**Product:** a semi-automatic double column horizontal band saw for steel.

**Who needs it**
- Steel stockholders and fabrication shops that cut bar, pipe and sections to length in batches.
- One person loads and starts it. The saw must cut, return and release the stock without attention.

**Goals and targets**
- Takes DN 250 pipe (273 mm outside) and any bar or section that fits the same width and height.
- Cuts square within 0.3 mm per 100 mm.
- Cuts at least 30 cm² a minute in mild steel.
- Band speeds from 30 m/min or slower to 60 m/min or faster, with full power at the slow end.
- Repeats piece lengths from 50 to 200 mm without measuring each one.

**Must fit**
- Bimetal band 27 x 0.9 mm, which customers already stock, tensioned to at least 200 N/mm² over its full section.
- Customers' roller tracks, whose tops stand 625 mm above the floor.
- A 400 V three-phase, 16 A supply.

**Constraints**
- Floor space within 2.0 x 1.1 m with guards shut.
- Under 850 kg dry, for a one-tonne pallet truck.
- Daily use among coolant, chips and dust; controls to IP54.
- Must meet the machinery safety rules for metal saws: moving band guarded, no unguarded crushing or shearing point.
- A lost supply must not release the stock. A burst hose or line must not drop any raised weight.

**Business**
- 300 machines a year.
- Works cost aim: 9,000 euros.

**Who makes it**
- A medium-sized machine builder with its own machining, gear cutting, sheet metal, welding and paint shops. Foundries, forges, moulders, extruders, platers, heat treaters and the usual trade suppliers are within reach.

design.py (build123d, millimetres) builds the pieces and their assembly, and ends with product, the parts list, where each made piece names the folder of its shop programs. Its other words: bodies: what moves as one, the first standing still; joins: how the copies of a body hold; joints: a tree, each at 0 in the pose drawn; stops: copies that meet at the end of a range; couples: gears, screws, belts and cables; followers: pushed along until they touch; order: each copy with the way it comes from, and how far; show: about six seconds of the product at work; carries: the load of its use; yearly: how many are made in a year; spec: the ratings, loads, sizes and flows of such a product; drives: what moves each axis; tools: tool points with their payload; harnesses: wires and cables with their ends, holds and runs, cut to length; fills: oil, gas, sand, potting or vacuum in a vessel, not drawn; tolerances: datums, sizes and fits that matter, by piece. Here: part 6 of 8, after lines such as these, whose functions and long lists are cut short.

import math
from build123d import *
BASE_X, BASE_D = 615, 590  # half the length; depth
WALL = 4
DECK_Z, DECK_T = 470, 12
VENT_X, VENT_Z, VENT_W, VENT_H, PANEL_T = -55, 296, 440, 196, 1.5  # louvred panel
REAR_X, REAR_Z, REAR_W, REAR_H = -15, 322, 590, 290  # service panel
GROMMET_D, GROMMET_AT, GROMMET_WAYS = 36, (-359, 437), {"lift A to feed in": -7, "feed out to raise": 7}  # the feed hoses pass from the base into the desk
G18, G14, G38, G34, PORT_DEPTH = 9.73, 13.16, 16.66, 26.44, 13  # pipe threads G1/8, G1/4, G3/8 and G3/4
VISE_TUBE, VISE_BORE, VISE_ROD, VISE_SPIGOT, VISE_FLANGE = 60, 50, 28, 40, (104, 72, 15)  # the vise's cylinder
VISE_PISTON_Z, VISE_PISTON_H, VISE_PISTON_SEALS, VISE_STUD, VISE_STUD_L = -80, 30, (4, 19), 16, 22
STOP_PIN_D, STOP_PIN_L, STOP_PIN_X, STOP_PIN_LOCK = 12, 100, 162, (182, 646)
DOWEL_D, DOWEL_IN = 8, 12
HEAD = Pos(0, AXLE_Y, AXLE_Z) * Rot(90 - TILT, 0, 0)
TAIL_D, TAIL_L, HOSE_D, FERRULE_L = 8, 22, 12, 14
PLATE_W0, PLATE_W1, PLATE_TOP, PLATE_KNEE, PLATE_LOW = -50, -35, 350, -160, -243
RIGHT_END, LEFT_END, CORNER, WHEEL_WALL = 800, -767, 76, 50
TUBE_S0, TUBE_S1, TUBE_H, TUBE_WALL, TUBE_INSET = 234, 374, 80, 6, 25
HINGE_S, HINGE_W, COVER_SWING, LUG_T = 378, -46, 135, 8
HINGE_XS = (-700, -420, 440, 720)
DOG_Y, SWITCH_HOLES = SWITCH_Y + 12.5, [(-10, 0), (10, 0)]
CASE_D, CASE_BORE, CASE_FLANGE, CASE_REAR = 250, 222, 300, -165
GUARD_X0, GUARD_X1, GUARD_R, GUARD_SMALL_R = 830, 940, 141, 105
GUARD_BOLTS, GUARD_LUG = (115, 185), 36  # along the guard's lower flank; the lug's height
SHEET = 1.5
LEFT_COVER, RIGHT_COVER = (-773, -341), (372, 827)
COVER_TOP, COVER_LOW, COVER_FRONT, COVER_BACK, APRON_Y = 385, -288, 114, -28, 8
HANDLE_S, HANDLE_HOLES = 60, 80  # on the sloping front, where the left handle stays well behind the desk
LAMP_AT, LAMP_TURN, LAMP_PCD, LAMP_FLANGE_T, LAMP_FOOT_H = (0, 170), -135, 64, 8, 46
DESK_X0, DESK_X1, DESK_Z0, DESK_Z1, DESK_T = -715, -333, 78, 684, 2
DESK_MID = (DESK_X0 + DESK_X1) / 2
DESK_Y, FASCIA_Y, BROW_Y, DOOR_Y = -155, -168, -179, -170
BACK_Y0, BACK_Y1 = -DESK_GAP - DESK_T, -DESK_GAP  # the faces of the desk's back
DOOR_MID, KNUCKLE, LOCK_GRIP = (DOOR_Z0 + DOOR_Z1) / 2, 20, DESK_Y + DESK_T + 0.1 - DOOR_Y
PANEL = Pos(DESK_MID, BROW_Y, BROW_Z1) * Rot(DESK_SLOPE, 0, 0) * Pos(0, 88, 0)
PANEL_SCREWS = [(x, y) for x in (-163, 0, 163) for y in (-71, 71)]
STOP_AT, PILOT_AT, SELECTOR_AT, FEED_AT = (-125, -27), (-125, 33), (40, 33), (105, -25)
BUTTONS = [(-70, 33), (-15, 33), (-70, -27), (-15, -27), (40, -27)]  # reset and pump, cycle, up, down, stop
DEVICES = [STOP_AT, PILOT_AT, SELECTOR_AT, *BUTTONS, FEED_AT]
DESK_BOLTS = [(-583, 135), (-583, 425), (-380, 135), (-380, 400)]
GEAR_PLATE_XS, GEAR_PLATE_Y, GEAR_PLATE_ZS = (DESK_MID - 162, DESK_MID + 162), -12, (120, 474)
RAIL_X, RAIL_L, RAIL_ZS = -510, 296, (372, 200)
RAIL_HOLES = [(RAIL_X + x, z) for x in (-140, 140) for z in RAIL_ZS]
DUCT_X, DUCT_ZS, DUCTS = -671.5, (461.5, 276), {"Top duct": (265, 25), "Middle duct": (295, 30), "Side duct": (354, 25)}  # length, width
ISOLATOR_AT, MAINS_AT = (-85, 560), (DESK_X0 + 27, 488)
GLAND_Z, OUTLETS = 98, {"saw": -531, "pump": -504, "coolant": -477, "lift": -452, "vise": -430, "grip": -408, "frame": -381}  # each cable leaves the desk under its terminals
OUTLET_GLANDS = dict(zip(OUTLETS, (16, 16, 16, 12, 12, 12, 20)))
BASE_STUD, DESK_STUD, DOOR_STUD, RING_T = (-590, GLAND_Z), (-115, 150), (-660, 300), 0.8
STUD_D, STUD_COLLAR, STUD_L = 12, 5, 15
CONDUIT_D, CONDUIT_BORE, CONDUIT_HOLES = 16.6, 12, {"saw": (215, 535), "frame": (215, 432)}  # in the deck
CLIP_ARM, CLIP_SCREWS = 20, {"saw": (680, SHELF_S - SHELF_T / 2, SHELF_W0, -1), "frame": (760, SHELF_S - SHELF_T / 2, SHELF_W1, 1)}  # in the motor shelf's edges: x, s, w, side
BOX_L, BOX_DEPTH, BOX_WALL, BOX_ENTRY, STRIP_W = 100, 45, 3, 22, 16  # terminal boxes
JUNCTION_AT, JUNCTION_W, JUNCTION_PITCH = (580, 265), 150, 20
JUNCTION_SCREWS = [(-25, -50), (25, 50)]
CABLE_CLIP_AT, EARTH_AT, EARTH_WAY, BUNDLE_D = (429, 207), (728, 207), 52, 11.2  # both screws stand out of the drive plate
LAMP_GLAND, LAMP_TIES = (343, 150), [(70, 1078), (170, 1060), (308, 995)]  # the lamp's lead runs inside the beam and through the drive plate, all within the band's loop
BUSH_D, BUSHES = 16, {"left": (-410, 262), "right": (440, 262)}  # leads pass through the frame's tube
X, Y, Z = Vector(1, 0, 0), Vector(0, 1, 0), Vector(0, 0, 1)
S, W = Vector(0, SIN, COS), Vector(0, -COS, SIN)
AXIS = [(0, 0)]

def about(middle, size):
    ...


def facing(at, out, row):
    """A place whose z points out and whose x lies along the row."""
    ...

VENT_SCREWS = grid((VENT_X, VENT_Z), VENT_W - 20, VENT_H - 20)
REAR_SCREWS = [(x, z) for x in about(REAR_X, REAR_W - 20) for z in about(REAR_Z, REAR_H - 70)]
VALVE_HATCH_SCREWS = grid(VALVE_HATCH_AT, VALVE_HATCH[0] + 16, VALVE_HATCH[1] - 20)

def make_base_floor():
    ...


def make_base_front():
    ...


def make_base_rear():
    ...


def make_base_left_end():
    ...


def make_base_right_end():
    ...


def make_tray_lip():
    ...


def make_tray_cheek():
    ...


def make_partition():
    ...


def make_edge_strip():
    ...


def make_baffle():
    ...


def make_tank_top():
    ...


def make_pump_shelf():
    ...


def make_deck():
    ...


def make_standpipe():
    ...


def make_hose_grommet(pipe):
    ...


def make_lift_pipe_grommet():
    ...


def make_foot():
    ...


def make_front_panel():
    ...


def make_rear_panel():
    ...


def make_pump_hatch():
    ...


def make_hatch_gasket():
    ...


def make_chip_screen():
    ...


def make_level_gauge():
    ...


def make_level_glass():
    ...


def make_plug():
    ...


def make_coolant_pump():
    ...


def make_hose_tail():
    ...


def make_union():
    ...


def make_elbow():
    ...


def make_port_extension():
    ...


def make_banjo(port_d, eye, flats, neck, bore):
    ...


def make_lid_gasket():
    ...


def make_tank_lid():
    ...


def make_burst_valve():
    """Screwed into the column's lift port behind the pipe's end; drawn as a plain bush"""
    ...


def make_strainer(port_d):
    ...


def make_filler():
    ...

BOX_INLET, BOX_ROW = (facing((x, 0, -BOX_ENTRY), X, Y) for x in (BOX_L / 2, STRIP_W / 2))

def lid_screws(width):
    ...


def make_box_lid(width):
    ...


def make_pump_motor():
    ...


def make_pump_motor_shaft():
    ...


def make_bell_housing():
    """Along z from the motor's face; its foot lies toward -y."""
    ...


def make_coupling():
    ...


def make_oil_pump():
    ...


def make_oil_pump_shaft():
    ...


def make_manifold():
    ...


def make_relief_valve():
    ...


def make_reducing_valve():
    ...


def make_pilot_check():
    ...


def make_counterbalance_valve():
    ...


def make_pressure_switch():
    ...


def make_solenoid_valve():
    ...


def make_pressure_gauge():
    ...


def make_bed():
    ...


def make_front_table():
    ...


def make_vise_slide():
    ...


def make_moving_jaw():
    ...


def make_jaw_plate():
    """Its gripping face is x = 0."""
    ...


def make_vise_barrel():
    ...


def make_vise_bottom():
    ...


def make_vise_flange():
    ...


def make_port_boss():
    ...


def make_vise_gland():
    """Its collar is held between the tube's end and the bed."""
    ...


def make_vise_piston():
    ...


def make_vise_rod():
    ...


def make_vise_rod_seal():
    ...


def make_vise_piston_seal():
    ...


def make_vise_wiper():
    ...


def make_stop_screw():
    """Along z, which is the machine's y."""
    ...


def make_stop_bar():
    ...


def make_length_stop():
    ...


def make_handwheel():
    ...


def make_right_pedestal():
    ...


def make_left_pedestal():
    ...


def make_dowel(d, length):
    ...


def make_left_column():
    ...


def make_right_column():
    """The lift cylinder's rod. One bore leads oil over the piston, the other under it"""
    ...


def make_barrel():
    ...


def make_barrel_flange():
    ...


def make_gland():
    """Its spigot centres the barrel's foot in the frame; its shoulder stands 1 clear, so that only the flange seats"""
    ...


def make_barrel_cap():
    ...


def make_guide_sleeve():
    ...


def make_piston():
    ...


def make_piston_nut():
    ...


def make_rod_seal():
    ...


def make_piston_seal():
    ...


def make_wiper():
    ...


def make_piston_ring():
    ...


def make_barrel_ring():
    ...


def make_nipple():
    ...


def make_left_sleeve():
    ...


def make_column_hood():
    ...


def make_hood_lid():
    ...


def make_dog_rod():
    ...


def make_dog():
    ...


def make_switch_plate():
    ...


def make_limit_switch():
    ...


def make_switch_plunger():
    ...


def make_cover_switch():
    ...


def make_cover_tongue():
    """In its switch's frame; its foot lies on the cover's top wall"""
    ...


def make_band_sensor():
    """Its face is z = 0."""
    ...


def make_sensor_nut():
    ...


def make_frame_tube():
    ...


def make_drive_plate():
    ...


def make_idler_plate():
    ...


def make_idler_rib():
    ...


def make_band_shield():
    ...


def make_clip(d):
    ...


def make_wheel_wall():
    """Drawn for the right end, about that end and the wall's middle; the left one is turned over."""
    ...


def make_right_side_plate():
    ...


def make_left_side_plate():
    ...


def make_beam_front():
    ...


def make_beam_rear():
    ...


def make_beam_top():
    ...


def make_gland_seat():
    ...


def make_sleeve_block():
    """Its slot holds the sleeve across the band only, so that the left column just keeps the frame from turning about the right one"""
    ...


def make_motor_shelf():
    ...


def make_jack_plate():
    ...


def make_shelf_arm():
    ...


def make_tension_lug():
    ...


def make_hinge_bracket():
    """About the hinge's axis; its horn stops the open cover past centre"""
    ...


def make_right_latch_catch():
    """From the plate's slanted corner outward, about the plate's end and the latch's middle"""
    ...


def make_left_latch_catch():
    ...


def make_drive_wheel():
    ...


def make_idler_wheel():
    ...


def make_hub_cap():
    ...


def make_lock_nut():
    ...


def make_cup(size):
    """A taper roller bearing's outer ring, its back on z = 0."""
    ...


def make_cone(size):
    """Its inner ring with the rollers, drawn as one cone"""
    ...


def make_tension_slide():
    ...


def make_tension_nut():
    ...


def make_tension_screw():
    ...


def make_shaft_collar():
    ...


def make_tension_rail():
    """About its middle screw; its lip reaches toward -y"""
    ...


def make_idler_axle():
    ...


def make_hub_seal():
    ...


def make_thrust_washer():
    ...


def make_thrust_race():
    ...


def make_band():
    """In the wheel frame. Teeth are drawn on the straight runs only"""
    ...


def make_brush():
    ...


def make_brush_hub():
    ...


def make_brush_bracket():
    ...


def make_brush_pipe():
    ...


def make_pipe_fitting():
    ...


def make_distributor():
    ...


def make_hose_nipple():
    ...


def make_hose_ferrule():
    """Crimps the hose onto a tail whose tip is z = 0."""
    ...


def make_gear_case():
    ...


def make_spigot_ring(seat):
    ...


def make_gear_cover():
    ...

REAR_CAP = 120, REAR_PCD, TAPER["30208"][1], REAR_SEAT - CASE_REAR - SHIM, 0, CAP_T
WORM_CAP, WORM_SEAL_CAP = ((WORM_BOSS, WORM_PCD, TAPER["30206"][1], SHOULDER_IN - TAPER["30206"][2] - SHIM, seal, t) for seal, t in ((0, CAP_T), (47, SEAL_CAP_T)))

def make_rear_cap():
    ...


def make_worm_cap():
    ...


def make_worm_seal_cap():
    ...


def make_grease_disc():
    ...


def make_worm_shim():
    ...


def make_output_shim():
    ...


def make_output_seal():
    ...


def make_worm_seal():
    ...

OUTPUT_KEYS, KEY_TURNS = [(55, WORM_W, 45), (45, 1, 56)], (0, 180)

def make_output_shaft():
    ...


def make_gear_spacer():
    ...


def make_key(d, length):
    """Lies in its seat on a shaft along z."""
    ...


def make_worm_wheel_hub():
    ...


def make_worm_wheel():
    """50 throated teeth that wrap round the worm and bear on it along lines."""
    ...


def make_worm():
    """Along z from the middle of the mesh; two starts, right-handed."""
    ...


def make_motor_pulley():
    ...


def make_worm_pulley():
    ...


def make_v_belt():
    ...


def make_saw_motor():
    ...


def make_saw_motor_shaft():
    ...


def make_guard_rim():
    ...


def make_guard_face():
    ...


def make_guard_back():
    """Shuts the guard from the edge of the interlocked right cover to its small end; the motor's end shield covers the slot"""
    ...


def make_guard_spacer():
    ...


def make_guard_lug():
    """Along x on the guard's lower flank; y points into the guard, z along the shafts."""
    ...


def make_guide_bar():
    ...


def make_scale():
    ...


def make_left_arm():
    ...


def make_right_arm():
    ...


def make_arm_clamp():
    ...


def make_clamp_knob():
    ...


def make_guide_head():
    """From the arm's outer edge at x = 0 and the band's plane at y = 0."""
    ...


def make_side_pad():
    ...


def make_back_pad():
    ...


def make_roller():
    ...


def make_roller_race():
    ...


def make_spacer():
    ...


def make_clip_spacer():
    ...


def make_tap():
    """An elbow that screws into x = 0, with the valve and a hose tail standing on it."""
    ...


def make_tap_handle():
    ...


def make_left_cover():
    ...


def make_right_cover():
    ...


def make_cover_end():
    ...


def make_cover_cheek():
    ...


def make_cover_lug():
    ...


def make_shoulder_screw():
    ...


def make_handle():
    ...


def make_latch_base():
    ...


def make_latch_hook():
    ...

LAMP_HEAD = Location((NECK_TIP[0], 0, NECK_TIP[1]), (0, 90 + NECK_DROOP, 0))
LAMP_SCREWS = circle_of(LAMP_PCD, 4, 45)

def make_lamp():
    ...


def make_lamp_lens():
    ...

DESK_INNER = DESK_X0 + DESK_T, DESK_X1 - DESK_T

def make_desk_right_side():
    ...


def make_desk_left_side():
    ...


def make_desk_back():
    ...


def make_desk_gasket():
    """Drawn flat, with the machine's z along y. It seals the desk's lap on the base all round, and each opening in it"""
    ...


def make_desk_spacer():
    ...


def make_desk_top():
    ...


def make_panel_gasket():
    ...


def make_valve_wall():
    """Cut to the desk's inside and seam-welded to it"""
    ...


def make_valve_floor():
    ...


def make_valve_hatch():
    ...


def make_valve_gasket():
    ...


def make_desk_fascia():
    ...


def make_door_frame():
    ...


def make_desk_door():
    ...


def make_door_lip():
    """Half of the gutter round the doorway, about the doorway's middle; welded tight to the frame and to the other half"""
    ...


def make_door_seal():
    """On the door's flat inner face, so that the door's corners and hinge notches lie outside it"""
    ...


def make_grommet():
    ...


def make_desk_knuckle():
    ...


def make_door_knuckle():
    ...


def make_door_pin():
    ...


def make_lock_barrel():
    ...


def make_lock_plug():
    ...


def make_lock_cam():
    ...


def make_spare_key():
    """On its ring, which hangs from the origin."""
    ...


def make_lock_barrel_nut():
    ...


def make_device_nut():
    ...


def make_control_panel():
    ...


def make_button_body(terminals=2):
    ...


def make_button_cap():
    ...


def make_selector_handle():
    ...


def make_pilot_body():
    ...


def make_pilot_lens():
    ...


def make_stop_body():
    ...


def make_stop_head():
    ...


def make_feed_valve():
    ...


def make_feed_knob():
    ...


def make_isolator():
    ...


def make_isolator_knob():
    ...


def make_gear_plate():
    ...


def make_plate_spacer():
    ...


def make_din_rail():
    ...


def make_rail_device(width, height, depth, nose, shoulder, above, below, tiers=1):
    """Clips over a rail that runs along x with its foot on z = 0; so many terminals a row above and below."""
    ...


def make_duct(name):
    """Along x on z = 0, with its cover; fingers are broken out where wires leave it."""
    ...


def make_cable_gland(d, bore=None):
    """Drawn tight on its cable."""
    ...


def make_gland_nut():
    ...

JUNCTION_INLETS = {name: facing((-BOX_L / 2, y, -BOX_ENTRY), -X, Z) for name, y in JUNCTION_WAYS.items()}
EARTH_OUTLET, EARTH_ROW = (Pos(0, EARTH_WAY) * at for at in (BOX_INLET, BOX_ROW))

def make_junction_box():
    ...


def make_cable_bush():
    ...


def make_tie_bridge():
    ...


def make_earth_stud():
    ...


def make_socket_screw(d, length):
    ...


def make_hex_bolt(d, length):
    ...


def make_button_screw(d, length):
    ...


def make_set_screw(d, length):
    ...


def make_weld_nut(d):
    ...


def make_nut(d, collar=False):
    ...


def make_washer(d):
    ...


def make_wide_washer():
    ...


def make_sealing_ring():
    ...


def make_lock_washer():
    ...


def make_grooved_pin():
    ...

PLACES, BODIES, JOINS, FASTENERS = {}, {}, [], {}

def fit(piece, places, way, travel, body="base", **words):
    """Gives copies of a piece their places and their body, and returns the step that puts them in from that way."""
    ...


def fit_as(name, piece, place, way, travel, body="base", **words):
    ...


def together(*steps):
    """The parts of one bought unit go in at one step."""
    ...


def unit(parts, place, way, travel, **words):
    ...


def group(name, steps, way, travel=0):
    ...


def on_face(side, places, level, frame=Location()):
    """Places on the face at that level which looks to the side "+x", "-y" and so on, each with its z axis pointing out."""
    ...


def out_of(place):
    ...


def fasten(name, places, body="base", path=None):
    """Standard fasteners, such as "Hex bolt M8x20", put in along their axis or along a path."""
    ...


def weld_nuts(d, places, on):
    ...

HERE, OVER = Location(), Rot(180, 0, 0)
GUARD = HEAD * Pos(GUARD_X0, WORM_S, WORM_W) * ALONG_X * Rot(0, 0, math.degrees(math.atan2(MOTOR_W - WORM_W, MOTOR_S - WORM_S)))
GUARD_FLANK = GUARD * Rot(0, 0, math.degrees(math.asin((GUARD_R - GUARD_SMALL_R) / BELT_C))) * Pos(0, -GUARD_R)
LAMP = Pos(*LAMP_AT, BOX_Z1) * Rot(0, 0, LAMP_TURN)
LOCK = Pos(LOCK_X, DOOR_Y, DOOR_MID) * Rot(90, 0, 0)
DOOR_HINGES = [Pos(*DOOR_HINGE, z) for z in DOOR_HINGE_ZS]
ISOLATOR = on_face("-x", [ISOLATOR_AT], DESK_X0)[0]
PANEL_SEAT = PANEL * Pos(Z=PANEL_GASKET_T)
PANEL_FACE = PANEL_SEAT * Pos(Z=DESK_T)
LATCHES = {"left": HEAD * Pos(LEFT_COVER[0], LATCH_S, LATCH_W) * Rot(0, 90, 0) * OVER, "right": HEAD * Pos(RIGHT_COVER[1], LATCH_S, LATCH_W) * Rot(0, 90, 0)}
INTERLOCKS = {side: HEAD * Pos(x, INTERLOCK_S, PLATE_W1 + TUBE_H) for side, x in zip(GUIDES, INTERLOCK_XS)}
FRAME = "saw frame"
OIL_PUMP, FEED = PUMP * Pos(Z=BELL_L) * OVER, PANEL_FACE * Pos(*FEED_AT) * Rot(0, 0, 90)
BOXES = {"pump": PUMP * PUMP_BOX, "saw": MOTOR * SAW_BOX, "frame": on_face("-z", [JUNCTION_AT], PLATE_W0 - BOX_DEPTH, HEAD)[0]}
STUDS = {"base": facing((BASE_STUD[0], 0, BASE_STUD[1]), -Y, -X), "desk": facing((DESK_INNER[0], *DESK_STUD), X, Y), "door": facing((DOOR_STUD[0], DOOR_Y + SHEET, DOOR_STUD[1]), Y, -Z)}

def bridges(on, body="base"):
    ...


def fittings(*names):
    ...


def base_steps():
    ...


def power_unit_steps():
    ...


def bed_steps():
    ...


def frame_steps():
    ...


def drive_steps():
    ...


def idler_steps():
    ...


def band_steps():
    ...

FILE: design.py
def cover_steps(side, span, hinges):
    body, sheet, middle = f"{side} cover", f"{side.title()} cover", sum(span) / 2
    out, number = (-X, 1) if side == "left" else (X, 2)
    outer, inner = (span[0], span[1] - SHEET) if side == "left" else (span[1] - SHEET, span[0])
    pivots, switch = [HEAD * Pos(x, HINGE_S, HINGE_W) for x in hinges], INTERLOCKS[side]
    cover = [
        fit(sheet, HEAD * Pos(middle, 0), W, 10, body),
        fit("Cover lug", pivots, -S, 30, body, weld=sheet + "-1"),
        fit("Cover tongue", switch, -S, 30, body, weld=sheet + "-1"),
        fit("Cover end", HEAD * Pos(outer, 0), out, 20, body, weld=sheet + "-1"),
        fit("Cover cheek", HEAD * Pos(inner, 0), -out, 20, body, weld=sheet + "-1"),
        unit({"Latch base": body, "Latch hook": f"{side} latch"}, LATCHES[side], out, 20, weld=f"Cover end-{number}"),
        fit("Handle", on_face("+z", [(middle, HANDLE_S)], COVER_FRONT, HEAD), W, 20, body),
        fasten("Button screw M6x12", on_face("-z", [(x, HANDLE_S) for x in about(middle, HANDLE_HOLES)], COVER_FRONT - SHEET, HEAD), body)]
    return [
        fit("Cover switch", switch, W, 20, FRAME),
        fasten("Socket screw M4x35", on_face("+z", SWITCH_HOLES, 30, switch), FRAME),
        *group(body, cover, [S * 16, W * 19, Z * 400]),
        fit("Hinge screw", [at * Rot(0, 90, 0) for at in pivots], X, 25, FRAME)]


def guard_steps():
    guard = [
        fit("Guard rim", GUARD, X, 10, FRAME),
        fit("Guard face", GUARD * Pos(Z=GUARD_X1 - GUARD_X0 - SHEET), X, 10, FRAME, weld="Guard rim-1"),
        fit("Guard lug", GUARD_FLANK, -Z, 20, FRAME, weld="Guard rim-1")]
    return [
        *cover_steps("left", LEFT_COVER, HINGE_XS[:2]),
        *cover_steps("right", RIGHT_COVER, HINGE_XS[2:]),
        *group("belt guard", guard, X, 120),
        fasten("Socket screw M8x16", on_face("+z", [(x, 13 - GUARD_LUG) for x in GUARD_BOLTS], RIGHT_END - GUARD_X0 + WALL, GUARD_FLANK), FRAME),
        together(fit("Lamp", LAMP, Z, 30, FRAME), fit("Lamp lens", LAMP * LAMP_HEAD, Z, 30, FRAME)),
        fasten("Socket screw M5x16", on_face("+z", LAMP_SCREWS, LAMP_FLANGE_T, LAMP), FRAME)]


# Switchgear: width, height, depth, nose, shoulder, terminals above and below, rows if more than one
SWITCHGEAR = {
    "Power supply": (40, 125, 113, 110, 100, 7, 3), "Breaker": (53.4, 85, 68, 45, 44, 3, 3), "Main contactor": (36, 85, 58, 45, 44, 6, 4), "Contactor": (45, 116, 73, 93, 51, 7, 5),
    "Earth bar": (26, 40, 42, 20, 38, 0, 5, 2), "Safety relay": (22.5, 100, 115, 80, 95, 5, 4), "Logic relay": (90, 90, 58, 45, 44, 14, 8),
    "Motor terminals": (24.8, 48, 42, 33, 32, 4, 4), "Valve terminals": (15.6, 48, 42, 33, 32, 3, 3), "Switch terminals": (10.4, 48, 42, 33, 32, 2, 2), "Frame terminals": (52, 48, 42, 33, 32, 10, 10)}

# The circuit: each device's piece, its rail and place, and the nets on its upper and lower terminals.
# Terminals with the same label are wired from one to the next; what follows a stroke tells one net's chains apart.
CIRCUIT = {
    "supply": ("Power supply", 0, -638, "24V 24V/safety 24V/panel 0V 0V/coils 0V/panel 0V>PE", "2L1 2L2 PE/supply"),
    "breaker": ("Breaker", 0, -590.5, "1L1 1L2 1L3", "2L1 2L2 2L3"),
    "main contactor": ("Main contactor", 0, -545, "3L1 3L2 3L3 SAFE 0V/coils BACK", "2L1 2L2 2L3 START"),
    "saw contactor": ("Contactor", 0, -504, "BACK 3L1 3L2 3L3 SAW 0V/coils RESET", "U1 V1 W1 TRIP1 TRIP2"),
    "pump contactor": ("Contactor", 0, -457.5, "3L1 3L2 3L3 PUMP 0V/coils", "U2 V2 W2 TRIP2 TRIP3"),
    "coolant contactor": ("Contactor", 0, -411.5, "3L1 3L2 3L3 COOLANT 0V/coils", "U3 V3 W3 TRIP3 READY"),
    "earth": ("Earth bar", 0, -375, "", "PE PE/supply PE/desk PE/base PE/door PE/saw PE/pump PE/coolant PE/frame 0V>PE"),
    "safety": ("Safety relay", 1, -646, "24V 24V/safety STOP10 STOP20 RESET", "0V/coils SAFE STOP13 STOP23"),
    "logic": ("Logic relay", 1, -589, "24V 0V SAFE READY START CYCLE UP DOWN OPEN SHUT LOW HIGH GRIP RUN", "SAFE SAW PUMP COOLANT RAISE LOWER UNCLAMP CLAMP"),
    **{name: ("Motor terminals", 1, OUTLETS[name], f"U{k} V{k} W{k} PE/{name}", "") for k, name in enumerate(("saw", "pump", "coolant"), 1)},
    "lift": ("Valve terminals", 1, -455, "RAISE LOWER 0V", ""),
    "vise": ("Valve terminals", 1, -437, "UNCLAMP CLAMP 0V", ""),
    "grip": ("Switch terminals", 1, -421, "24V GRIP", ""),
    "frame": ("Frame terminals", 1, -388, "STOP11 STOP13 24V LOW HIGH RUN 0V STOP21 STOP23 PE/frame", "")}
PANEL_CIRCUIT = {
    "Stop body-1": (STOP_AT, "STOP10 STOP11 STOP20 STOP21"), "Pilot body-1": (PILOT_AT, "24V/panel 0V/panel"),
    **{f"Button body-{k + 1}": (BUTTONS[k], "24V/panel " + net) for k, net in enumerate(("START", "CYCLE", "UP", "DOWN", "TRIP1"))},
    "Selector body-1": (SELECTOR_AT, "OPEN 24V/panel SHUT")}
DUCT_START = DUCT_X + DUCTS["Side duct"][1] / 2
RAIL_XS = [[x for _, rail, x, _, _ in CIRCUIT.values() if rail == k] for k in (0, 1)]
DUCT_OUTLETS = {
    "Top duct": [(x - DUCT_START, side) for side, xs in ((-1, RAIL_XS[0][:-1]), (1, RAIL_XS[0][:2])) for x in xs],
    "Middle duct": [(x - DUCT_START, side) for side, xs in zip((1, -1), RAIL_XS) for x in xs],
    "Side duct": [(z - GEAR_PLATE_ZS[0], -1) for z in DUCT_ZS]}


def desk_steps():
    up = out_of(PANEL)
    rails = on_face("-y", [(RAIL_X, z) for z in RAIL_ZS], GEAR_PLATE_Y)
    case = [
        fit("Desk back", HERE, Z, 10),
        fit("Desk left side", Pos(DESK_X0, 0), -X, 20, weld="Desk back-1"),
        bridges("Desk back-1"),
        fit("Earth stud", STUDS["desk"], X, 400, weld="Desk left side-1"),
        weld_nuts(4, on_face("-y", VALVE_HATCH_SCREWS, BACK_Y0), "Desk back-1"),
        fit("Valve wall", HERE, -Y, 40, weld="Desk back-1"),
        fit("Valve floor", HERE, X, 60, weld="Valve wall-1"),
        fit("Desk right side", Pos(DESK_INNER[1], 0), X, 20, weld="Desk back-1"),
        fit("Door frame", HERE, -Y, 40, weld="Desk left side-1"),
        *[fit("Door lip", Pos(DESK_MID, DESK_Y, DOOR_MID) * Rot(Y=turn), -Y, 20, weld="Door frame-1") for turn in (0, 180)],
        fit("Desk fascia", HERE, -Y, 40, weld="Desk left side-1"),
        *group("desk top", [fit("Desk top", HERE, Z, 10, weld="Desk left side-1"), weld_nuts(4, on_face("-z", PANEL_SCREWS, -DESK_T, PANEL), "Desk top-1")], -Y, 200),
        fit("Desk knuckle", [at * OVER for at in DOOR_HINGES], -X, 20, weld="Desk left side-1")]
    plate = [
        fit("Gear plate", HERE, -Y, 10),
        fit("DIN rail", rails, -Y, 20),
        fasten("Button screw M4x8", on_face("-y", RAIL_HOLES, GEAR_PLATE_Y - 1)),
        fasten("Locking nut M4", on_face("+y", RAIL_HOLES, GEAR_PLATE_Y + DESK_T))]
    panel = [
        fit("Control panel", PANEL_SEAT, up, 10),
        fit("Panel gasket", PANEL, -up, 10),
        *[unit({"Button body": "base", "Button cap": "base"}, PANEL_FACE * Pos(*at), up, 60) for at in BUTTONS],
        unit({"Selector body": "base", "Selector handle": "selector"}, PANEL_FACE * Pos(*SELECTOR_AT), up, 60),
        unit({"Pilot body": "base", "Pilot lens": "base"}, PANEL_FACE * Pos(*PILOT_AT), up, 60),
        unit({"Stop body": "base", "Stop head": "emergency stop"}, PANEL_FACE * Pos(*STOP_AT), up, 60),
        fit("Device nut", [PANEL_SEAT * Pos(*at) for at in DEVICES[:-1]], -up, 60),
        fit("Feed valve", FEED, -up, 30),
        *fittings("feed in", "feed out"),
        fit("Device nut", FEED * OVER, up, 20),
        fit("Feed knob", FEED, up, 30, "feed knob")]
    return [
        fit("Desk gasket", on_face("-y", AXIS, 0), -Y, 30, glue="Base front-1"),
        fit("Desk spacer", on_face("-y", DESK_BOLTS, 0), -Y, 30),
        *group("desk", case, -Y, 200),
        fit("Grommet", on_face("+y", [GROMMET_AT], 0), -Y, 190, press="Base front-1"),
        fit("Plate spacer", on_face("-y", DESK_BOLTS, BACK_Y0), -Y, 190),
        *group("gear plate", plate, [Y * -20, Z * -21, Y * -170]),
        fasten("Socket screw M8x25", on_face("-y", DESK_BOLTS, GEAR_PLATE_Y)),
        fit("Side duct", facing((DUCT_X, GEAR_PLATE_Y, GEAR_PLATE_ZS[0]), -Y, Z), [Y * -20, Z * -21, Y * -170], 0, glue="Gear plate-1"),
        *[fit(name, facing((DUCT_START, GEAR_PLATE_Y, z), -Y, X), [Y * -20, Z * -21, Y * -170], 0, glue="Gear plate-1") for name, z in zip(DUCTS, DUCT_ZS)],
        *[fit_as(name, piece, rails[k] * Pos(x - RAIL_X, 0), -Y, 180, snap=f"DIN rail-{k + 1}") for name, (piece, k, x, _, _) in CIRCUIT.items()],
        *[fit_as(f"{name} outlet", f"Cable gland M{d}", on_face("-y", [(OUTLETS[name], GLAND_Z)], BACK_Y0)[0], [Y * -20, Z * 20, Y * -170], 0) for name, d in OUTLET_GLANDS.items()],
        fit_as("mains inlet", "Cable gland M20", on_face("+y", [MAINS_AT], BACK_Y1)[0], Y, 20),
        fit("Gland nut", on_face("+y", [MAINS_AT], BACK_Y0), [Y * -70, X * 100, Z * 250], 0),
        fit("Isolator", ISOLATOR, [X * 100, Y * 27, up * 200], 0),
        fit("Device nut", ISOLATOR * OVER, -X, 20),
        fit("Isolator knob", ISOLATOR, -X, 20, "isolator"),
        *group("control panel", panel, up, 60),
        fasten("Button screw M4x10", on_face("+z", PANEL_SCREWS, 0, PANEL_FACE))]


def wiring_steps():
    junction, front = BOXES["frame"], PLATE_W1 + TUBE_H
    clips = {name: HEAD * facing((x, s, w), Z * way, Y) for name, (x, s, w, way) in CLIP_SCREWS.items()}
    box = [
        fit("Junction box", junction, -W, 10, FRAME),
        fit_as("frame inlet", "Conduit fitting", junction * BOX_INLET, X, 20, FRAME),
        fit_as("earth outlet", "Cable gland M12", junction * EARTH_OUTLET, X, 20, FRAME),
        *[fit_as(f"{name} inlet", "Cable gland M12", junction * at, -X, 20, FRAME) for name, at in JUNCTION_INLETS.items()]]
    return [
        fit_as("pump inlet", "Cable gland M16", BOXES["pump"] * BOX_INLET, [X * -20, Y * 230], 0),
        fit_as("saw inlet", "Conduit fitting", BOXES["saw"] * BOX_INLET, -W, 100, FRAME),
        *[fit_as(f"{name} deck", "Conduit fitting", Pos(*at, DECK_Z), [Z * 70, Y * 200], 0) for name, at in CONDUIT_HOLES.items()],
        *[step for name, at in clips.items() for step in (fit_as(f"{name} clip", "Conduit clip", at, [out_of(at) * 5, S * 300], 0, FRAME),
                                                          fasten("Button screw M6x12", [at * Pos(Z=2)], FRAME, [out_of(at) * 14, S * 300]))],
        *group("junction box", box, [W * -10, S * 40, W * -60, S * 200]),
        fasten("Button screw M6x12", on_face("+z", JUNCTION_SCREWS, BOX_WALL - BOX_DEPTH, junction), FRAME, [W * -80, S * 250]),
        fit("Earth screw", on_face("-z", [EARTH_AT], PLATE_W0 - RING_T, HEAD), [W * -60, S * 250], 0, FRAME),
        fit_as("lamp outlet", "Cable gland M12", on_face("-z", [LAMP_GLAND], PLATE_W0, HEAD)[0], -W, 20, FRAME),
        fit("Cable bush", on_face("+z", [*BUSHES.values()], front, HEAD), W, 110, FRAME, press="Frame tube-1")]


def closing_steps():
    """What is shut once the wiring is in."""
    nuts = {name: [at * Pos(Z=STUD_COLLAR + RING_T)] for name, at in STUDS.items()}
    door = [
        fit("Desk door", HERE, -Y, 10, "door"),
        fit("Door knuckle", DOOR_HINGES, -X, 20, "door", weld="Desk door-1"),
        fit("Earth stud", STUDS["door"], Y, 20, "door", weld="Desk door-1"),
        fit("Door seal", HERE, Y, 30, "door", glue="Desk door-1"),
        fasten("Nut M6", nuts["door"], "door"),
        unit({"Lock barrel": "door", "Lock plug": "lock"}, LOCK, -Y, 30),
        fit("Lock barrel nut", LOCK * Pos(Z=-SHEET), Y, 30, "door"),
        fit("Lock cam", LOCK, Y, 20, "lock")]
    lids = [("Motor box lid", "pump", BOX_L, "base", Y), ("Motor box lid", "saw", BOX_L, FRAME, S), ("Junction box lid", "frame", JUNCTION_W, FRAME, S)]
    return [
        *[step for piece, name, width, body, way in lids for step in (
            fit(piece, BOXES[name], [out_of(BOXES[name]) * 30, way * 300], 0, body),
            fasten("Button screw M4x8", on_face("+z", lid_screws(width), BOX_WALL, BOXES[name]), body, [out_of(BOXES[name]) * 30, way * 300]))],
        fasten("Nut M6", nuts["base"], path=[Y * -20, Z * 20, Y * -170]),
        fasten("Nut M6", nuts["desk"], path=[X * 35, Y * -70]),
        fit("Rear panel", Pos(REAR_X, BASE_D, REAR_Z) * Rot(90, 180, 0), Y, 20),
        fasten("Button screw M6x12", on_face("+y", REAR_SCREWS, BASE_D + PANEL_T)),
        fit("Front panel", on_face("-y", [(VENT_X, VENT_Z)], 0), -Y, 20),
        fasten("Button screw M6x12", on_face("-y", VENT_SCREWS, -PANEL_T)),
        *group("desk door", door, [X * -16, Y * -60]),
        fit("Door pin", DOOR_HINGES, Z, 45),
        {"put": fit("Spare key", LOCK * Pos(0, -1.6, 26), Z, 0, "lock", linked="Lock plug-1")["put"], "in_place": "opened"}]

BASE_STEPS = base_steps() + power_unit_steps()
BED_STEPS, UPPER_DOG = bed_steps()
ORDER = BASE_STEPS + desk_steps() + BED_STEPS + frame_steps() + UPPER_DOG + drive_steps() + idler_steps() + band_steps() + wiring_steps() + guard_steps() + closing_steps()


def copies(name, piece):
    return [place * piece for place in PLACES[name]]


if __name__ == "__main__":
    assembly = Compound(children=[
        *copies("Base floor", make_base_floor()),  # Base floor
        *copies("Partition", make_partition()),  # Partition
        *copies("Baffle", make_baffle()),  # Baffle
        *copies("Edge strip", make_edge_strip()),  # Edge strip
        *copies("Base front", make_base_front()),  # Base front
        *copies("Base rear", make_base_rear()),  # Base rear
        *copies("Tank top", make_tank_top()),  # Tank top
        *copies("Pump shelf", make_pump_shelf()),  # Pump shelf
        *copies("Base left end", make_base_left_end()),  # Base left end
        *copies("Base right end", make_base_right_end()),  # Base right end
        *copies("Deck", make_deck()),  # Deck
        *copies("Standpipe", make_standpipe()),  # Standpipe
        *copies("Tray lip", make_tray_lip()),  # Tray lip
        *copies("Tray cheek", make_tray_cheek()),  # Tray cheek
        *copies("Foot", make_foot()),  # Foot
        *copies("Plug", make_plug()),  # Plug
        *copies("Level gauge", make_level_gauge()),  # Level gauge
        *copies("Level glass", make_level_glass()),  # Level glass
        *copies("Coolant pump", make_coolant_pump()),  # Coolant pump
        *copies("Hex bolt M6x16", make_hex_bolt(6, 16)),  # Hex bolt M6x16
        *copies("Hose tail", make_hose_tail()),  # Hose tail
        *copies("Hatch gasket", make_hatch_gasket()),  # Hatch gasket
        *copies("Pump hatch", make_pump_hatch()),  # Pump hatch
        *copies("Button screw M6x12", make_button_screw(6, 12)),  # Button screw M6x12
        *copies("Weld nut M4", make_weld_nut(4)),  # Weld nut M4
        *copies("Weld nut M6", make_weld_nut(6)),  # Weld nut M6
        *copies("Weld nut M8", make_weld_nut(8)),  # Weld nut M8
        *copies("Chip screen", make_chip_screen()),  # Chip screen
        *copies("Pump motor", make_pump_motor()),  # Pump motor
        *copies("Pump motor shaft", make_pump_motor_shaft()),  # Pump motor shaft
        *copies("Coupling", make_coupling()),  # Coupling
        *copies("Set screw M6x10", make_set_screw(6, 10)),  # Set screw M6x10
        *copies("Set screw M6x6", make_set_screw(6, 6)),  # Set screw M6x6
        *copies("Bell housing", make_bell_housing()),  # Bell housing
        *copies("Hex bolt M6x20", make_hex_bolt(6, 20)),  # Hex bolt M6x20
        *copies("Oil pump shaft", make_oil_pump_shaft()),  # Oil pump shaft
        *copies("Oil pump", make_oil_pump()),  # Oil pump
        *copies("Socket screw M6x25", make_socket_screw(6, 25)),  # Socket screw M6x25
        *copies("Socket screw M6x20", make_socket_screw(6, 20)),  # Socket screw M6x20
        *copies("Banjo", make_banjo(G14, 22, 17, 16, 7)),  # Banjo
        *copies("Suction banjo", make_banjo(G38, 26, 22, 19, 8)),  # Suction banjo
        *copies("Burst valve", make_burst_valve()),  # Burst valve
        *copies("Tank lid", make_tank_lid()),  # Tank lid
        *copies("Socket screw M8x16", make_socket_screw(8, 16)),  # Socket screw M8x16
        *copies("Manifold", make_manifold()),  # Manifold
        *copies("Union", make_union()),  # Union
        *copies("Elbow", make_elbow()),  # Elbow
        *copies("Port extension", make_port_extension()),  # Port extension
        *copies("Socket screw M8x70", make_socket_screw(8, 70)),  # Socket screw M8x70
        *copies("Pressure gauge", make_pressure_gauge()),  # Pressure gauge
        *copies("Relief valve", make_relief_valve()),  # Relief valve
        *copies("Reducing valve", make_reducing_valve()),  # Reducing valve
        *copies("Pilot check", make_pilot_check()),  # Pilot check
        *copies("Counterbalance valve", make_counterbalance_valve()),  # Counterbalance valve
        *copies("Pressure switch", make_pressure_switch()),  # Pressure switch
        *copies("Solenoid valve", make_solenoid_valve()),  # Solenoid valve
        *copies("Valve bolt", make_socket_screw(5, 135)),  # Valve bolt
        *copies("Lid gasket", make_lid_gasket()),  # Lid gasket
        *copies("Hex bolt M8x20", make_hex_bolt(8, 20)),  # Hex bolt M8x20
        *copies("Strainer", make_strainer(G14)),  # Strainer
        *copies("Suction strainer", make_strainer(G38)),  # Suction strainer
        *copies("Filler", make_filler()),  # Filler
        *copies("Rear panel", make_rear_panel()),  # Rear panel
        *copies("Front panel", make_front_panel()),  # Front panel
        *copies("Moving jaw", make_moving_jaw()),  # Moving jaw
        *copies("Jaw plate", make_jaw_plate()),  # Jaw plate
        *copies("Socket screw M8x20", make_socket_screw(8, 20)),  # Socket screw M8x20
        *copies("Right pedestal", make_right_pedestal()),  # Right pedestal
        *copies("Bed", make_bed()),  # Bed
        *copies("Vise slide", make_vise_slide()),  # Vise slide
        *copies("Vise rod", make_vise_rod()),  # Vise rod
        *copies("Vise barrel", make_vise_barrel()),  # Vise barrel
        *copies("Vise bottom", make_vise_bottom()),  # Vise bottom
        *copies("Port boss", make_port_boss()),  # Port boss
        *copies("Vise flange", make_vise_flange()),  # Vise flange
        *copies("Vise gland", make_vise_gland()),  # Vise gland
        *copies("Vise piston", make_vise_piston()),  # Vise piston
        *copies("Vise piston ring", make_spigot_ring(VISE_STUD + 1)),  # Vise piston ring
        *copies("Vise piston seal", make_vise_piston_seal()),  # Vise piston seal
        *copies("Vise rod seal", make_vise_rod_seal()),  # Vise rod seal
        *copies("Vise wiper", make_vise_wiper()),  # Vise wiper
        *copies("Vise gland ring", make_spigot_ring(VISE_BORE)),  # Vise gland ring
        *copies("Locking nut M16", make_nut(16, collar=True)),  # Locking nut M16
        *copies("Socket screw M10x30", make_socket_screw(10, 30)),  # Socket screw M10x30
        *copies("Stop screw", make_stop_screw()),  # Stop screw
        *copies("Washer M12", make_washer(12)),  # Washer M12
        *copies("Locking nut M12", make_nut(12, collar=True)),  # Locking nut M12
        *copies("Socket screw M12x35", make_socket_screw(12, 35)),  # Socket screw M12x35
        *copies("Front table", make_front_table()),  # Front table
        *copies("Stop bar", make_stop_bar()),  # Stop bar
        *copies("Length stop", make_length_stop()),  # Length stop
        *copies("Handwheel", make_handwheel()),  # Handwheel
        *copies("Socket screw M12x60", make_socket_screw(12, 60)),  # Socket screw M12x60
        *copies("Right column", make_right_column()),  # Right column
        *copies("Socket screw M12x90", make_socket_screw(12, 90)),  # Socket screw M12x90
        *copies("Left pedestal", make_left_pedestal()),  # Left pedestal
        *copies("Dowel", make_dowel(DOWEL_D, 2 * DOWEL_IN)),  # Dowel
        *copies("Stop pin", make_dowel(STOP_PIN_D, STOP_PIN_L)),  # Stop pin
        *copies("Left column", make_left_column()),  # Left column
        *copies("Dog rod", make_dog_rod()),  # Dog rod
        *copies("Dog", make_dog()),  # Dog
        *copies("Desk back", make_desk_back()),  # Desk back
        *copies("Valve wall", make_valve_wall()),  # Valve wall
        *copies("Valve floor", make_valve_floor()),  # Valve floor
        *copies("Valve hatch", make_valve_hatch()),  # Valve hatch
        *copies("Desk left side", make_desk_left_side()),  # Desk left side
        *copies("Desk right side", make_desk_right_side()),  # Desk right side
        *copies("Door frame", make_door_frame()),  # Door frame
        *copies("Desk fascia", make_desk_fascia()),  # Desk fascia
        *copies("Desk top", make_desk_top()),  # Desk top
        *copies("Desk knuckle", make_desk_knuckle()),  # Desk knuckle
        *copies("Control panel", make_control_panel()),  # Control panel
        *copies("Button body", make_button_body()),  # Button body
        *copies("Button cap", make_button_cap()),  # Button cap
        *copies("Selector body", make_button_body(3)),  # Selector body
        *copies("Selector handle", make_selector_handle()),  # Selector handle
        *copies("Pilot body", make_pilot_body()),  # Pilot body
        *copies("Pilot lens", make_pilot_lens()),  # Pilot lens
        *copies("Stop body", make_stop_body()),  # Stop body
        *copies("Stop head", make_stop_head()),  # Stop head
        *copies("Device nut", make_device_nut()),  # Device nut
        *copies("Feed valve", make_feed_valve()),  # Feed valve
        *copies("Feed knob", make_feed_knob()),  # Feed knob
        *copies("Desk door", make_desk_door()),  # Desk door
        *copies("Door knuckle", make_door_knuckle()),  # Door knuckle
        *copies("Lock barrel", make_lock_barrel()),  # Lock barrel
        *copies("Lock plug", make_lock_plug()),  # Lock plug
        *copies("Lock barrel nut", make_lock_barrel_nut()),  # Lock barrel nut
        *copies("Lock cam", make_lock_cam()),  # Lock cam
        *copies("Grommet", make_grommet()),  # Grommet
        *copies("Plate spacer", make_plate_spacer()),  # Plate spacer
        *copies("Gear plate", make_gear_plate()),  # Gear plate
        *copies("DIN rail", make_din_rail()),  # DIN rail
        *copies("Button screw M4x8", make_button_screw(4, 8)),  # Button screw M4x8
        *copies("Button screw M4x10", make_button_screw(4, 10)),  # Button screw M4x10
        *copies("Locking nut M4", make_nut(4, collar=True)),  # Locking nut M4
        *copies("Socket screw M8x25", make_socket_screw(8, 25)),  # Socket screw M8x25
        *copies("Panel gasket", make_panel_gasket()),  # Panel gasket
        *copies("Breaker", make_rail_device(*SWITCHGEAR["Breaker"])),  # Breaker
        *copies("Power supply", make_rail_device(*SWITCHGEAR["Power supply"])),  # Power supply
        *copies("Safety relay", make_rail_device(*SWITCHGEAR["Safety relay"])),  # Safety relay
        *copies("Logic relay", make_rail_device(*SWITCHGEAR["Logic relay"])),  # Logic relay
        *copies("Contactor", make_rail_device(*SWITCHGEAR["Contactor"])),  # Contactor
        *copies("Main contactor", make_rail_device(*SWITCHGEAR["Main contactor"])),  # Main contactor
        *copies("Switch terminals", make_rail_device(*SWITCHGEAR["Switch terminals"])),  # Switch terminals
        *copies("Earth bar", make_rail_device(*SWITCHGEAR["Earth bar"])),  # Earth bar
        *copies("Motor terminals", make_rail_device(*SWITCHGEAR["Motor terminals"])),  # Motor terminals
        *copies("Valve terminals", make_rail_device(*SWITCHGEAR["Valve terminals"])),  # Valve terminals
        *copies("Frame terminals", make_rail_device(*SWITCHGEAR["Frame terminals"])),  # Frame terminals
        *copies("Top duct", make_duct("Top duct")),  # Top duct
        *copies("Middle duct", make_duct("Middle duct")),  # Middle duct
        *copies("Side duct", make_duct("Side duct")),  # Side duct
        *copies("Cable gland M12", make_cable_gland(12)),  # Cable gland M12
        *copies("Cable gland M16", make_cable_gland(16)),  # Cable gland M16
        *copies("Cable gland M20", make_cable_gland(20)),  # Cable gland M20
        *copies("Conduit fitting", make_cable_gland(20, CONDUIT_D)),  # Conduit fitting
        *copies("Gland nut", make_gland_nut()),  # Gland nut
        *copies("Junction box", make_junction_box()),  # Junction box
        *copies("Junction box lid", make_box_lid(JUNCTION_W)),  # Junction box lid
        *copies("Motor box lid", make_box_lid(BOX_L)),  # Motor box lid
        *copies("Cable bush", make_cable_bush()),  # Cable bush
        *copies("Tie bridge", make_tie_bridge()),  # Tie bridge
        *copies("Earth stud", make_earth_stud()),  # Earth stud
        *copies("Nut M6", make_nut(6)),  # Nut M6
        *copies("Vise hose grommet", make_hose_grommet(0)),  # Vise hose grommet
        *copies("Coolant hose grommet", make_hose_grommet(1)),  # Coolant hose grommet
        *copies("Lift pipe grommet", make_lift_pipe_grommet()),  # Lift pipe grommet
        *copies("Isolator", make_isolator()),  # Isolator
        *copies("Isolator knob", make_isolator_knob()),  # Isolator knob
        *copies("Door lip", make_door_lip()),  # Door lip
        *copies("Door seal", make_door_seal()),  # Door seal
        *copies("Desk gasket", make_desk_gasket()),  # Desk gasket
        *copies("Desk spacer", make_desk_spacer()),  # Desk spacer
        *copies("Valve gasket", make_valve_gasket()),  # Valve gasket
        *copies("Door pin", make_door_pin()),  # Door pin
        *copies("Spare key", make_spare_key()),  # Spare key
        *copies("Barrel", make_barrel()),  # Barrel
        *copies("Barrel flange", make_barrel_flange()),  # Barrel flange
        *copies("Socket screw M10x35", make_socket_screw(10, 35)),  # Socket screw M10x35
        *copies("Guide sleeve", make_guide_sleeve()),  # Guide sleeve
        *copies("Gland", make_gland()),  # Gland
        *copies("Wiper", make_wiper()),  # Wiper
        *copies("Rod seal", make_rod_seal()),  # Rod seal
        *copies("Barrel ring", make_barrel_ring()),  # Barrel ring
        *copies("Left sleeve", make_left_sleeve()),  # Left sleeve
        *copies("Frame tube", make_frame_tube()),  # Frame tube
        *copies("Band shield", make_band_shield()),  # Band shield
        *copies("Drive plate", make_drive_plate()),  # Drive plate
        *copies("Idler plate", make_idler_plate()),  # Idler plate
        *copies("Idler rib", make_idler_rib()),  # Idler rib
        *copies("Wheel wall", make_wheel_wall()),  # Wheel wall
        *copies("Right side plate", make_right_side_plate()),  # Right side plate
        *copies("Left side plate", make_left_side_plate()),  # Left side plate
        *copies("Gland seat", make_gland_seat()),  # Gland seat
        *copies("Sleeve block", make_sleeve_block()),  # Sleeve block
        *copies("Beam front", make_beam_front()),  # Beam front
        *copies("Beam rear", make_beam_rear()),  # Beam rear
        *copies("Beam top", make_beam_top()),  # Beam top
        *copies("Column hood", make_column_hood()),  # Column hood
        *copies("Hood lid", make_hood_lid()),  # Hood lid
        *copies("Shelf arm", make_shelf_arm()),  # Shelf arm
        *copies("Tension lug", make_tension_lug()),  # Tension lug
        *copies("Hinge bracket", make_hinge_bracket()),  # Hinge bracket
        *copies("Right latch catch", make_right_latch_catch()),  # Right latch catch
        *copies("Left latch catch", make_left_latch_catch()),  # Left latch catch
        *copies("Distributor", make_distributor()),  # Distributor
        *copies("Hose nipple", make_hose_nipple()),  # Hose nipple
        *copies("Hose ferrule", make_hose_ferrule()),  # Hose ferrule
        *copies("Socket screw M5x30", make_socket_screw(5, 30)),  # Socket screw M5x30
        *copies("Grease nipple", make_nipple()),  # Grease nipple
        *copies("Piston", make_piston()),  # Piston
        *copies("Piston ring", make_piston_ring()),  # Piston ring
        *copies("Piston seal", make_piston_seal()),  # Piston seal
        *copies("Barrel cap", make_barrel_cap()),  # Barrel cap
        *copies("Bleed screw", make_socket_screw(6, 12)),  # Bleed screw
        *copies("Sealing ring", make_sealing_ring()),  # Sealing ring
        *copies("Piston nut", make_piston_nut()),  # Piston nut
        *copies("Lock nut", make_lock_nut()),  # Lock nut
        *copies("Switch plate", make_switch_plate()),  # Switch plate
        *copies("Limit switch", make_limit_switch()),  # Limit switch
        *copies("Switch plunger", make_switch_plunger()),  # Switch plunger
        *copies("Cover switch", make_cover_switch()),  # Cover switch
        *copies("Cover tongue", make_cover_tongue()),  # Cover tongue
        *copies("Band sensor", make_band_sensor()),  # Band sensor
        *copies("Sensor nut", make_sensor_nut()),  # Sensor nut
        *copies("Socket screw M4x35", make_socket_screw(4, 35)),  # Socket screw M4x35
        *copies("Output shaft", make_output_shaft()),  # Output shaft
        *copies("Gear key", make_key(*OUTPUT_KEYS[0][::2])),  # Gear key
        *copies("Worm wheel", make_worm_wheel()),  # Worm wheel
        *copies("Worm wheel hub", make_worm_wheel_hub()),  # Worm wheel hub
        *copies("Socket screw M10x25", make_socket_screw(10, 25)),  # Socket screw M10x25
        *copies("Worm shim", make_worm_shim()),  # Worm shim
        *copies("Output shim", make_output_shim()),  # Output shim
        *copies("Gear spacer", make_gear_spacer()),  # Gear spacer
        *copies("Gear case", make_gear_case()),  # Gear case
        *copies("Cup 30210", make_cup("30210")),  # Cup 30210
        *copies("Cone 30210", make_cone("30210")),  # Cone 30210
        *copies("Gear cover", make_gear_cover()),  # Gear cover
        *copies("Worm cap ring", make_spigot_ring(WORM_CAP[2])),  # Worm cap ring
        *copies("Rear cap ring", make_spigot_ring(REAR_CAP[2])),  # Rear cap ring
        *copies("Cover ring", make_spigot_ring(CASE_BORE)),  # Cover ring
        *copies("Output seal", make_output_seal()),  # Output seal
        *copies("Cup 30208", make_cup("30208")),  # Cup 30208
        *copies("Cone 30208", make_cone("30208")),  # Cone 30208
        *copies("Rear cap", make_rear_cap()),  # Rear cap
        *copies("Worm", make_worm()),  # Worm
        *copies("Cup 30206", make_cup("30206")),  # Cup 30206
        *copies("Cone 30206", make_cone("30206")),  # Cone 30206
        *copies("Worm cap", make_worm_cap()),  # Worm cap
        *copies("Grease disc", make_grease_disc()),  # Grease disc
        *copies("Socket screw M8x30", make_socket_screw(8, 30)),  # Socket screw M8x30
        *copies("Worm seal cap", make_worm_seal_cap()),  # Worm seal cap
        *copies("Worm seal", make_worm_seal()),  # Worm seal
        *copies("Pulley key", make_key(28, 50)),  # Pulley key
        *copies("Wheel key", make_key(*OUTPUT_KEYS[1][::2])),  # Wheel key
        *copies("Breather", make_plug()),  # Breather
        *copies("Hex bolt M12x30", make_hex_bolt(12, 30)),  # Hex bolt M12x30
        *copies("Drive wheel", make_drive_wheel()),  # Drive wheel
        *copies("Hub cap", make_hub_cap()),  # Hub cap
        *copies("Lock washer", make_lock_washer()),  # Lock washer
        *copies("Hex bolt M10x40", make_hex_bolt(10, 40)),  # Hex bolt M10x40
        *copies("Conduit clip", make_clip(CONDUIT_D)),  # Conduit clip
        *copies("Cable clip", make_clip(BUNDLE_D)),  # Cable clip
        *copies("Earth screw", make_hex_bolt(6, 20)),  # Earth screw
        *copies("Jack plate", make_jack_plate()),  # Jack plate
        *copies("Hex bolt M8x40", make_hex_bolt(8, 40)),  # Hex bolt M8x40
        *copies("Motor shelf", make_motor_shelf()),  # Motor shelf
        *copies("Saw motor", make_saw_motor()),  # Saw motor
        *copies("Saw motor shaft", make_saw_motor_shaft()),  # Saw motor shaft
        *copies("Washer M10", make_washer(10)),  # Washer M10
        *copies("Hex bolt M10x45", make_hex_bolt(10, 45)),  # Hex bolt M10x45
        *copies("Locking nut M10", make_nut(10, collar=True)),  # Locking nut M10
        *copies("Guard back", make_guard_back()),  # Guard back
        *copies("Guard spacer", make_guard_spacer()),  # Guard spacer
        *copies("Spacer", make_spacer()),  # Spacer
        *copies("Socket screw M8x45", make_socket_screw(8, 45)),  # Socket screw M8x45
        *copies("Worm pulley", make_worm_pulley()),  # Worm pulley
        *copies("Set screw M8x12", make_set_screw(8, 12)),  # Set screw M8x12
        *copies("Motor pulley", make_motor_pulley()),  # Motor pulley
        *copies("V-belt", make_v_belt()),  # V-belt
        *copies("Tension slide", make_tension_slide()),  # Tension slide
        *copies("Idler axle", make_idler_axle()),  # Idler axle
        *copies("Tension rail", make_tension_rail()),  # Tension rail
        *copies("Socket screw M10x40", make_socket_screw(10, 40)),  # Socket screw M10x40
        *copies("Thrust washer", make_thrust_washer()),  # Thrust washer
        *copies("Thrust race", make_thrust_race()),  # Thrust race
        *copies("Tension screw", make_tension_screw()),  # Tension screw
        *copies("Tension nut", make_tension_nut()),  # Tension nut
        *copies("Shaft collar", make_shaft_collar()),  # Shaft collar
        *copies("Set screw M10x20", make_set_screw(10, 20)),  # Set screw M10x20
        *copies("Hub seal", make_hub_seal()),  # Hub seal
        *copies("Cup 32008", make_cup("32008")),  # Cup 32008
        *copies("Cone 32008", make_cone("32008")),  # Cone 32008
        *copies("Idler wheel", make_idler_wheel()),  # Idler wheel
        *copies("Socket screw M8x12", make_socket_screw(8, 12)),  # Socket screw M8x12
        *copies("Guide bar", make_guide_bar()),  # Guide bar
        *copies("Scale", make_scale()),  # Scale
        *copies("Grooved pin", make_grooved_pin()),  # Grooved pin
        *copies("Guide head", make_guide_head()),  # Guide head
        *copies("Back pad", make_back_pad()),  # Back pad
        *copies("Side pad", make_side_pad()),  # Side pad
        *copies("Socket screw M4x16", make_socket_screw(4, 16)),  # Socket screw M4x16
        *copies("Set screw M6x12", make_set_screw(6, 12)),  # Set screw M6x12
        *copies("Roller race", make_roller_race()),  # Roller race
        *copies("Roller", make_roller()),  # Roller
        *copies("Hex bolt M8x50", make_hex_bolt(8, 50)),  # Hex bolt M8x50
        *copies("Nut M8", make_nut(8)),  # Nut M8
        *copies("Left arm", make_left_arm()),  # Left arm
        *copies("Tap", make_tap()),  # Tap
        *copies("Tap handle", make_tap_handle()),  # Tap handle
        *copies("Hex bolt M10x25", make_hex_bolt(10, 25)),  # Hex bolt M10x25
        *copies("Arm clamp", make_arm_clamp()),  # Arm clamp
        *copies("Clip spacer", make_clip_spacer()),  # Clip spacer
        *copies("Hose clip", make_clip(HOSE_D)),  # Hose clip
        *copies("Socket screw M6x30", make_socket_screw(6, 30)),  # Socket screw M6x30
        *copies("Clamp knob", make_clamp_knob()),  # Clamp knob
        *copies("Right arm", make_right_arm()),  # Right arm
        *copies("Socket screw M12x50", make_socket_screw(12, 50)),  # Socket screw M12x50
        *copies("Set screw M8x20", make_set_screw(8, 20)),  # Set screw M8x20
        *copies("Brush pipe", make_brush_pipe()),  # Brush pipe
        *copies("Brush bracket", make_brush_bracket()),  # Brush bracket
        *copies("Wide washer", make_wide_washer()),  # Wide washer
        *copies("Brush hub", make_brush_hub()),  # Brush hub
        *copies("Brush", make_brush()),  # Brush
        *copies("Washer M8", make_washer(8)),  # Washer M8
        *copies("Locking nut M8", make_nut(8, collar=True)),  # Locking nut M8
        *copies("Pipe fitting", make_pipe_fitting()),  # Pipe fitting
        *copies("Band", make_band()),  # Band
        *copies("Guard rim", make_guard_rim()),  # Guard rim
        *copies("Guard face", make_guard_face()),  # Guard face
        *copies("Guard lug", make_guard_lug()),  # Guard lug
        *copies("Left cover", make_left_cover()),  # Left cover
        *copies("Cover lug", make_cover_lug()),  # Cover lug
        *copies("Cover end", make_cover_end()),  # Cover end
        *copies("Cover cheek", make_cover_cheek()),  # Cover cheek
        *copies("Latch base", make_latch_base()),  # Latch base
        *copies("Latch hook", make_latch_hook()),  # Latch hook
        *copies("Handle", make_handle()),  # Handle
        *copies("Hinge screw", make_shoulder_screw()),  # Hinge screw
        *copies("Sleeve screw", make_shoulder_screw()),  # Sleeve screw
        *copies("Right cover", make_right_cover()),  # Right cover
        *copies("Lamp", make_lamp()),  # Lamp
        *copies("Lamp lens", make_lamp_lens()),  # Lamp lens
        *copies("Socket screw M5x16", make_socket_screw(5, 16)),  # Socket screw M5x16
    ])


BLACK, BLUE, GREY = "#17181a paint", "#1f7ad0 paint", "#a9adb0 paint"
S235, S355, DC01, C45, IRON = "mild steel S235", "structural steel S355", "steel DC01", "steel C45", "cast iron"


def made(material, finish, *names, **words):
    return {name: {"folder": name.lower().replace(" ", "_"), "material": material, "finish": finish, **words} for name in names}
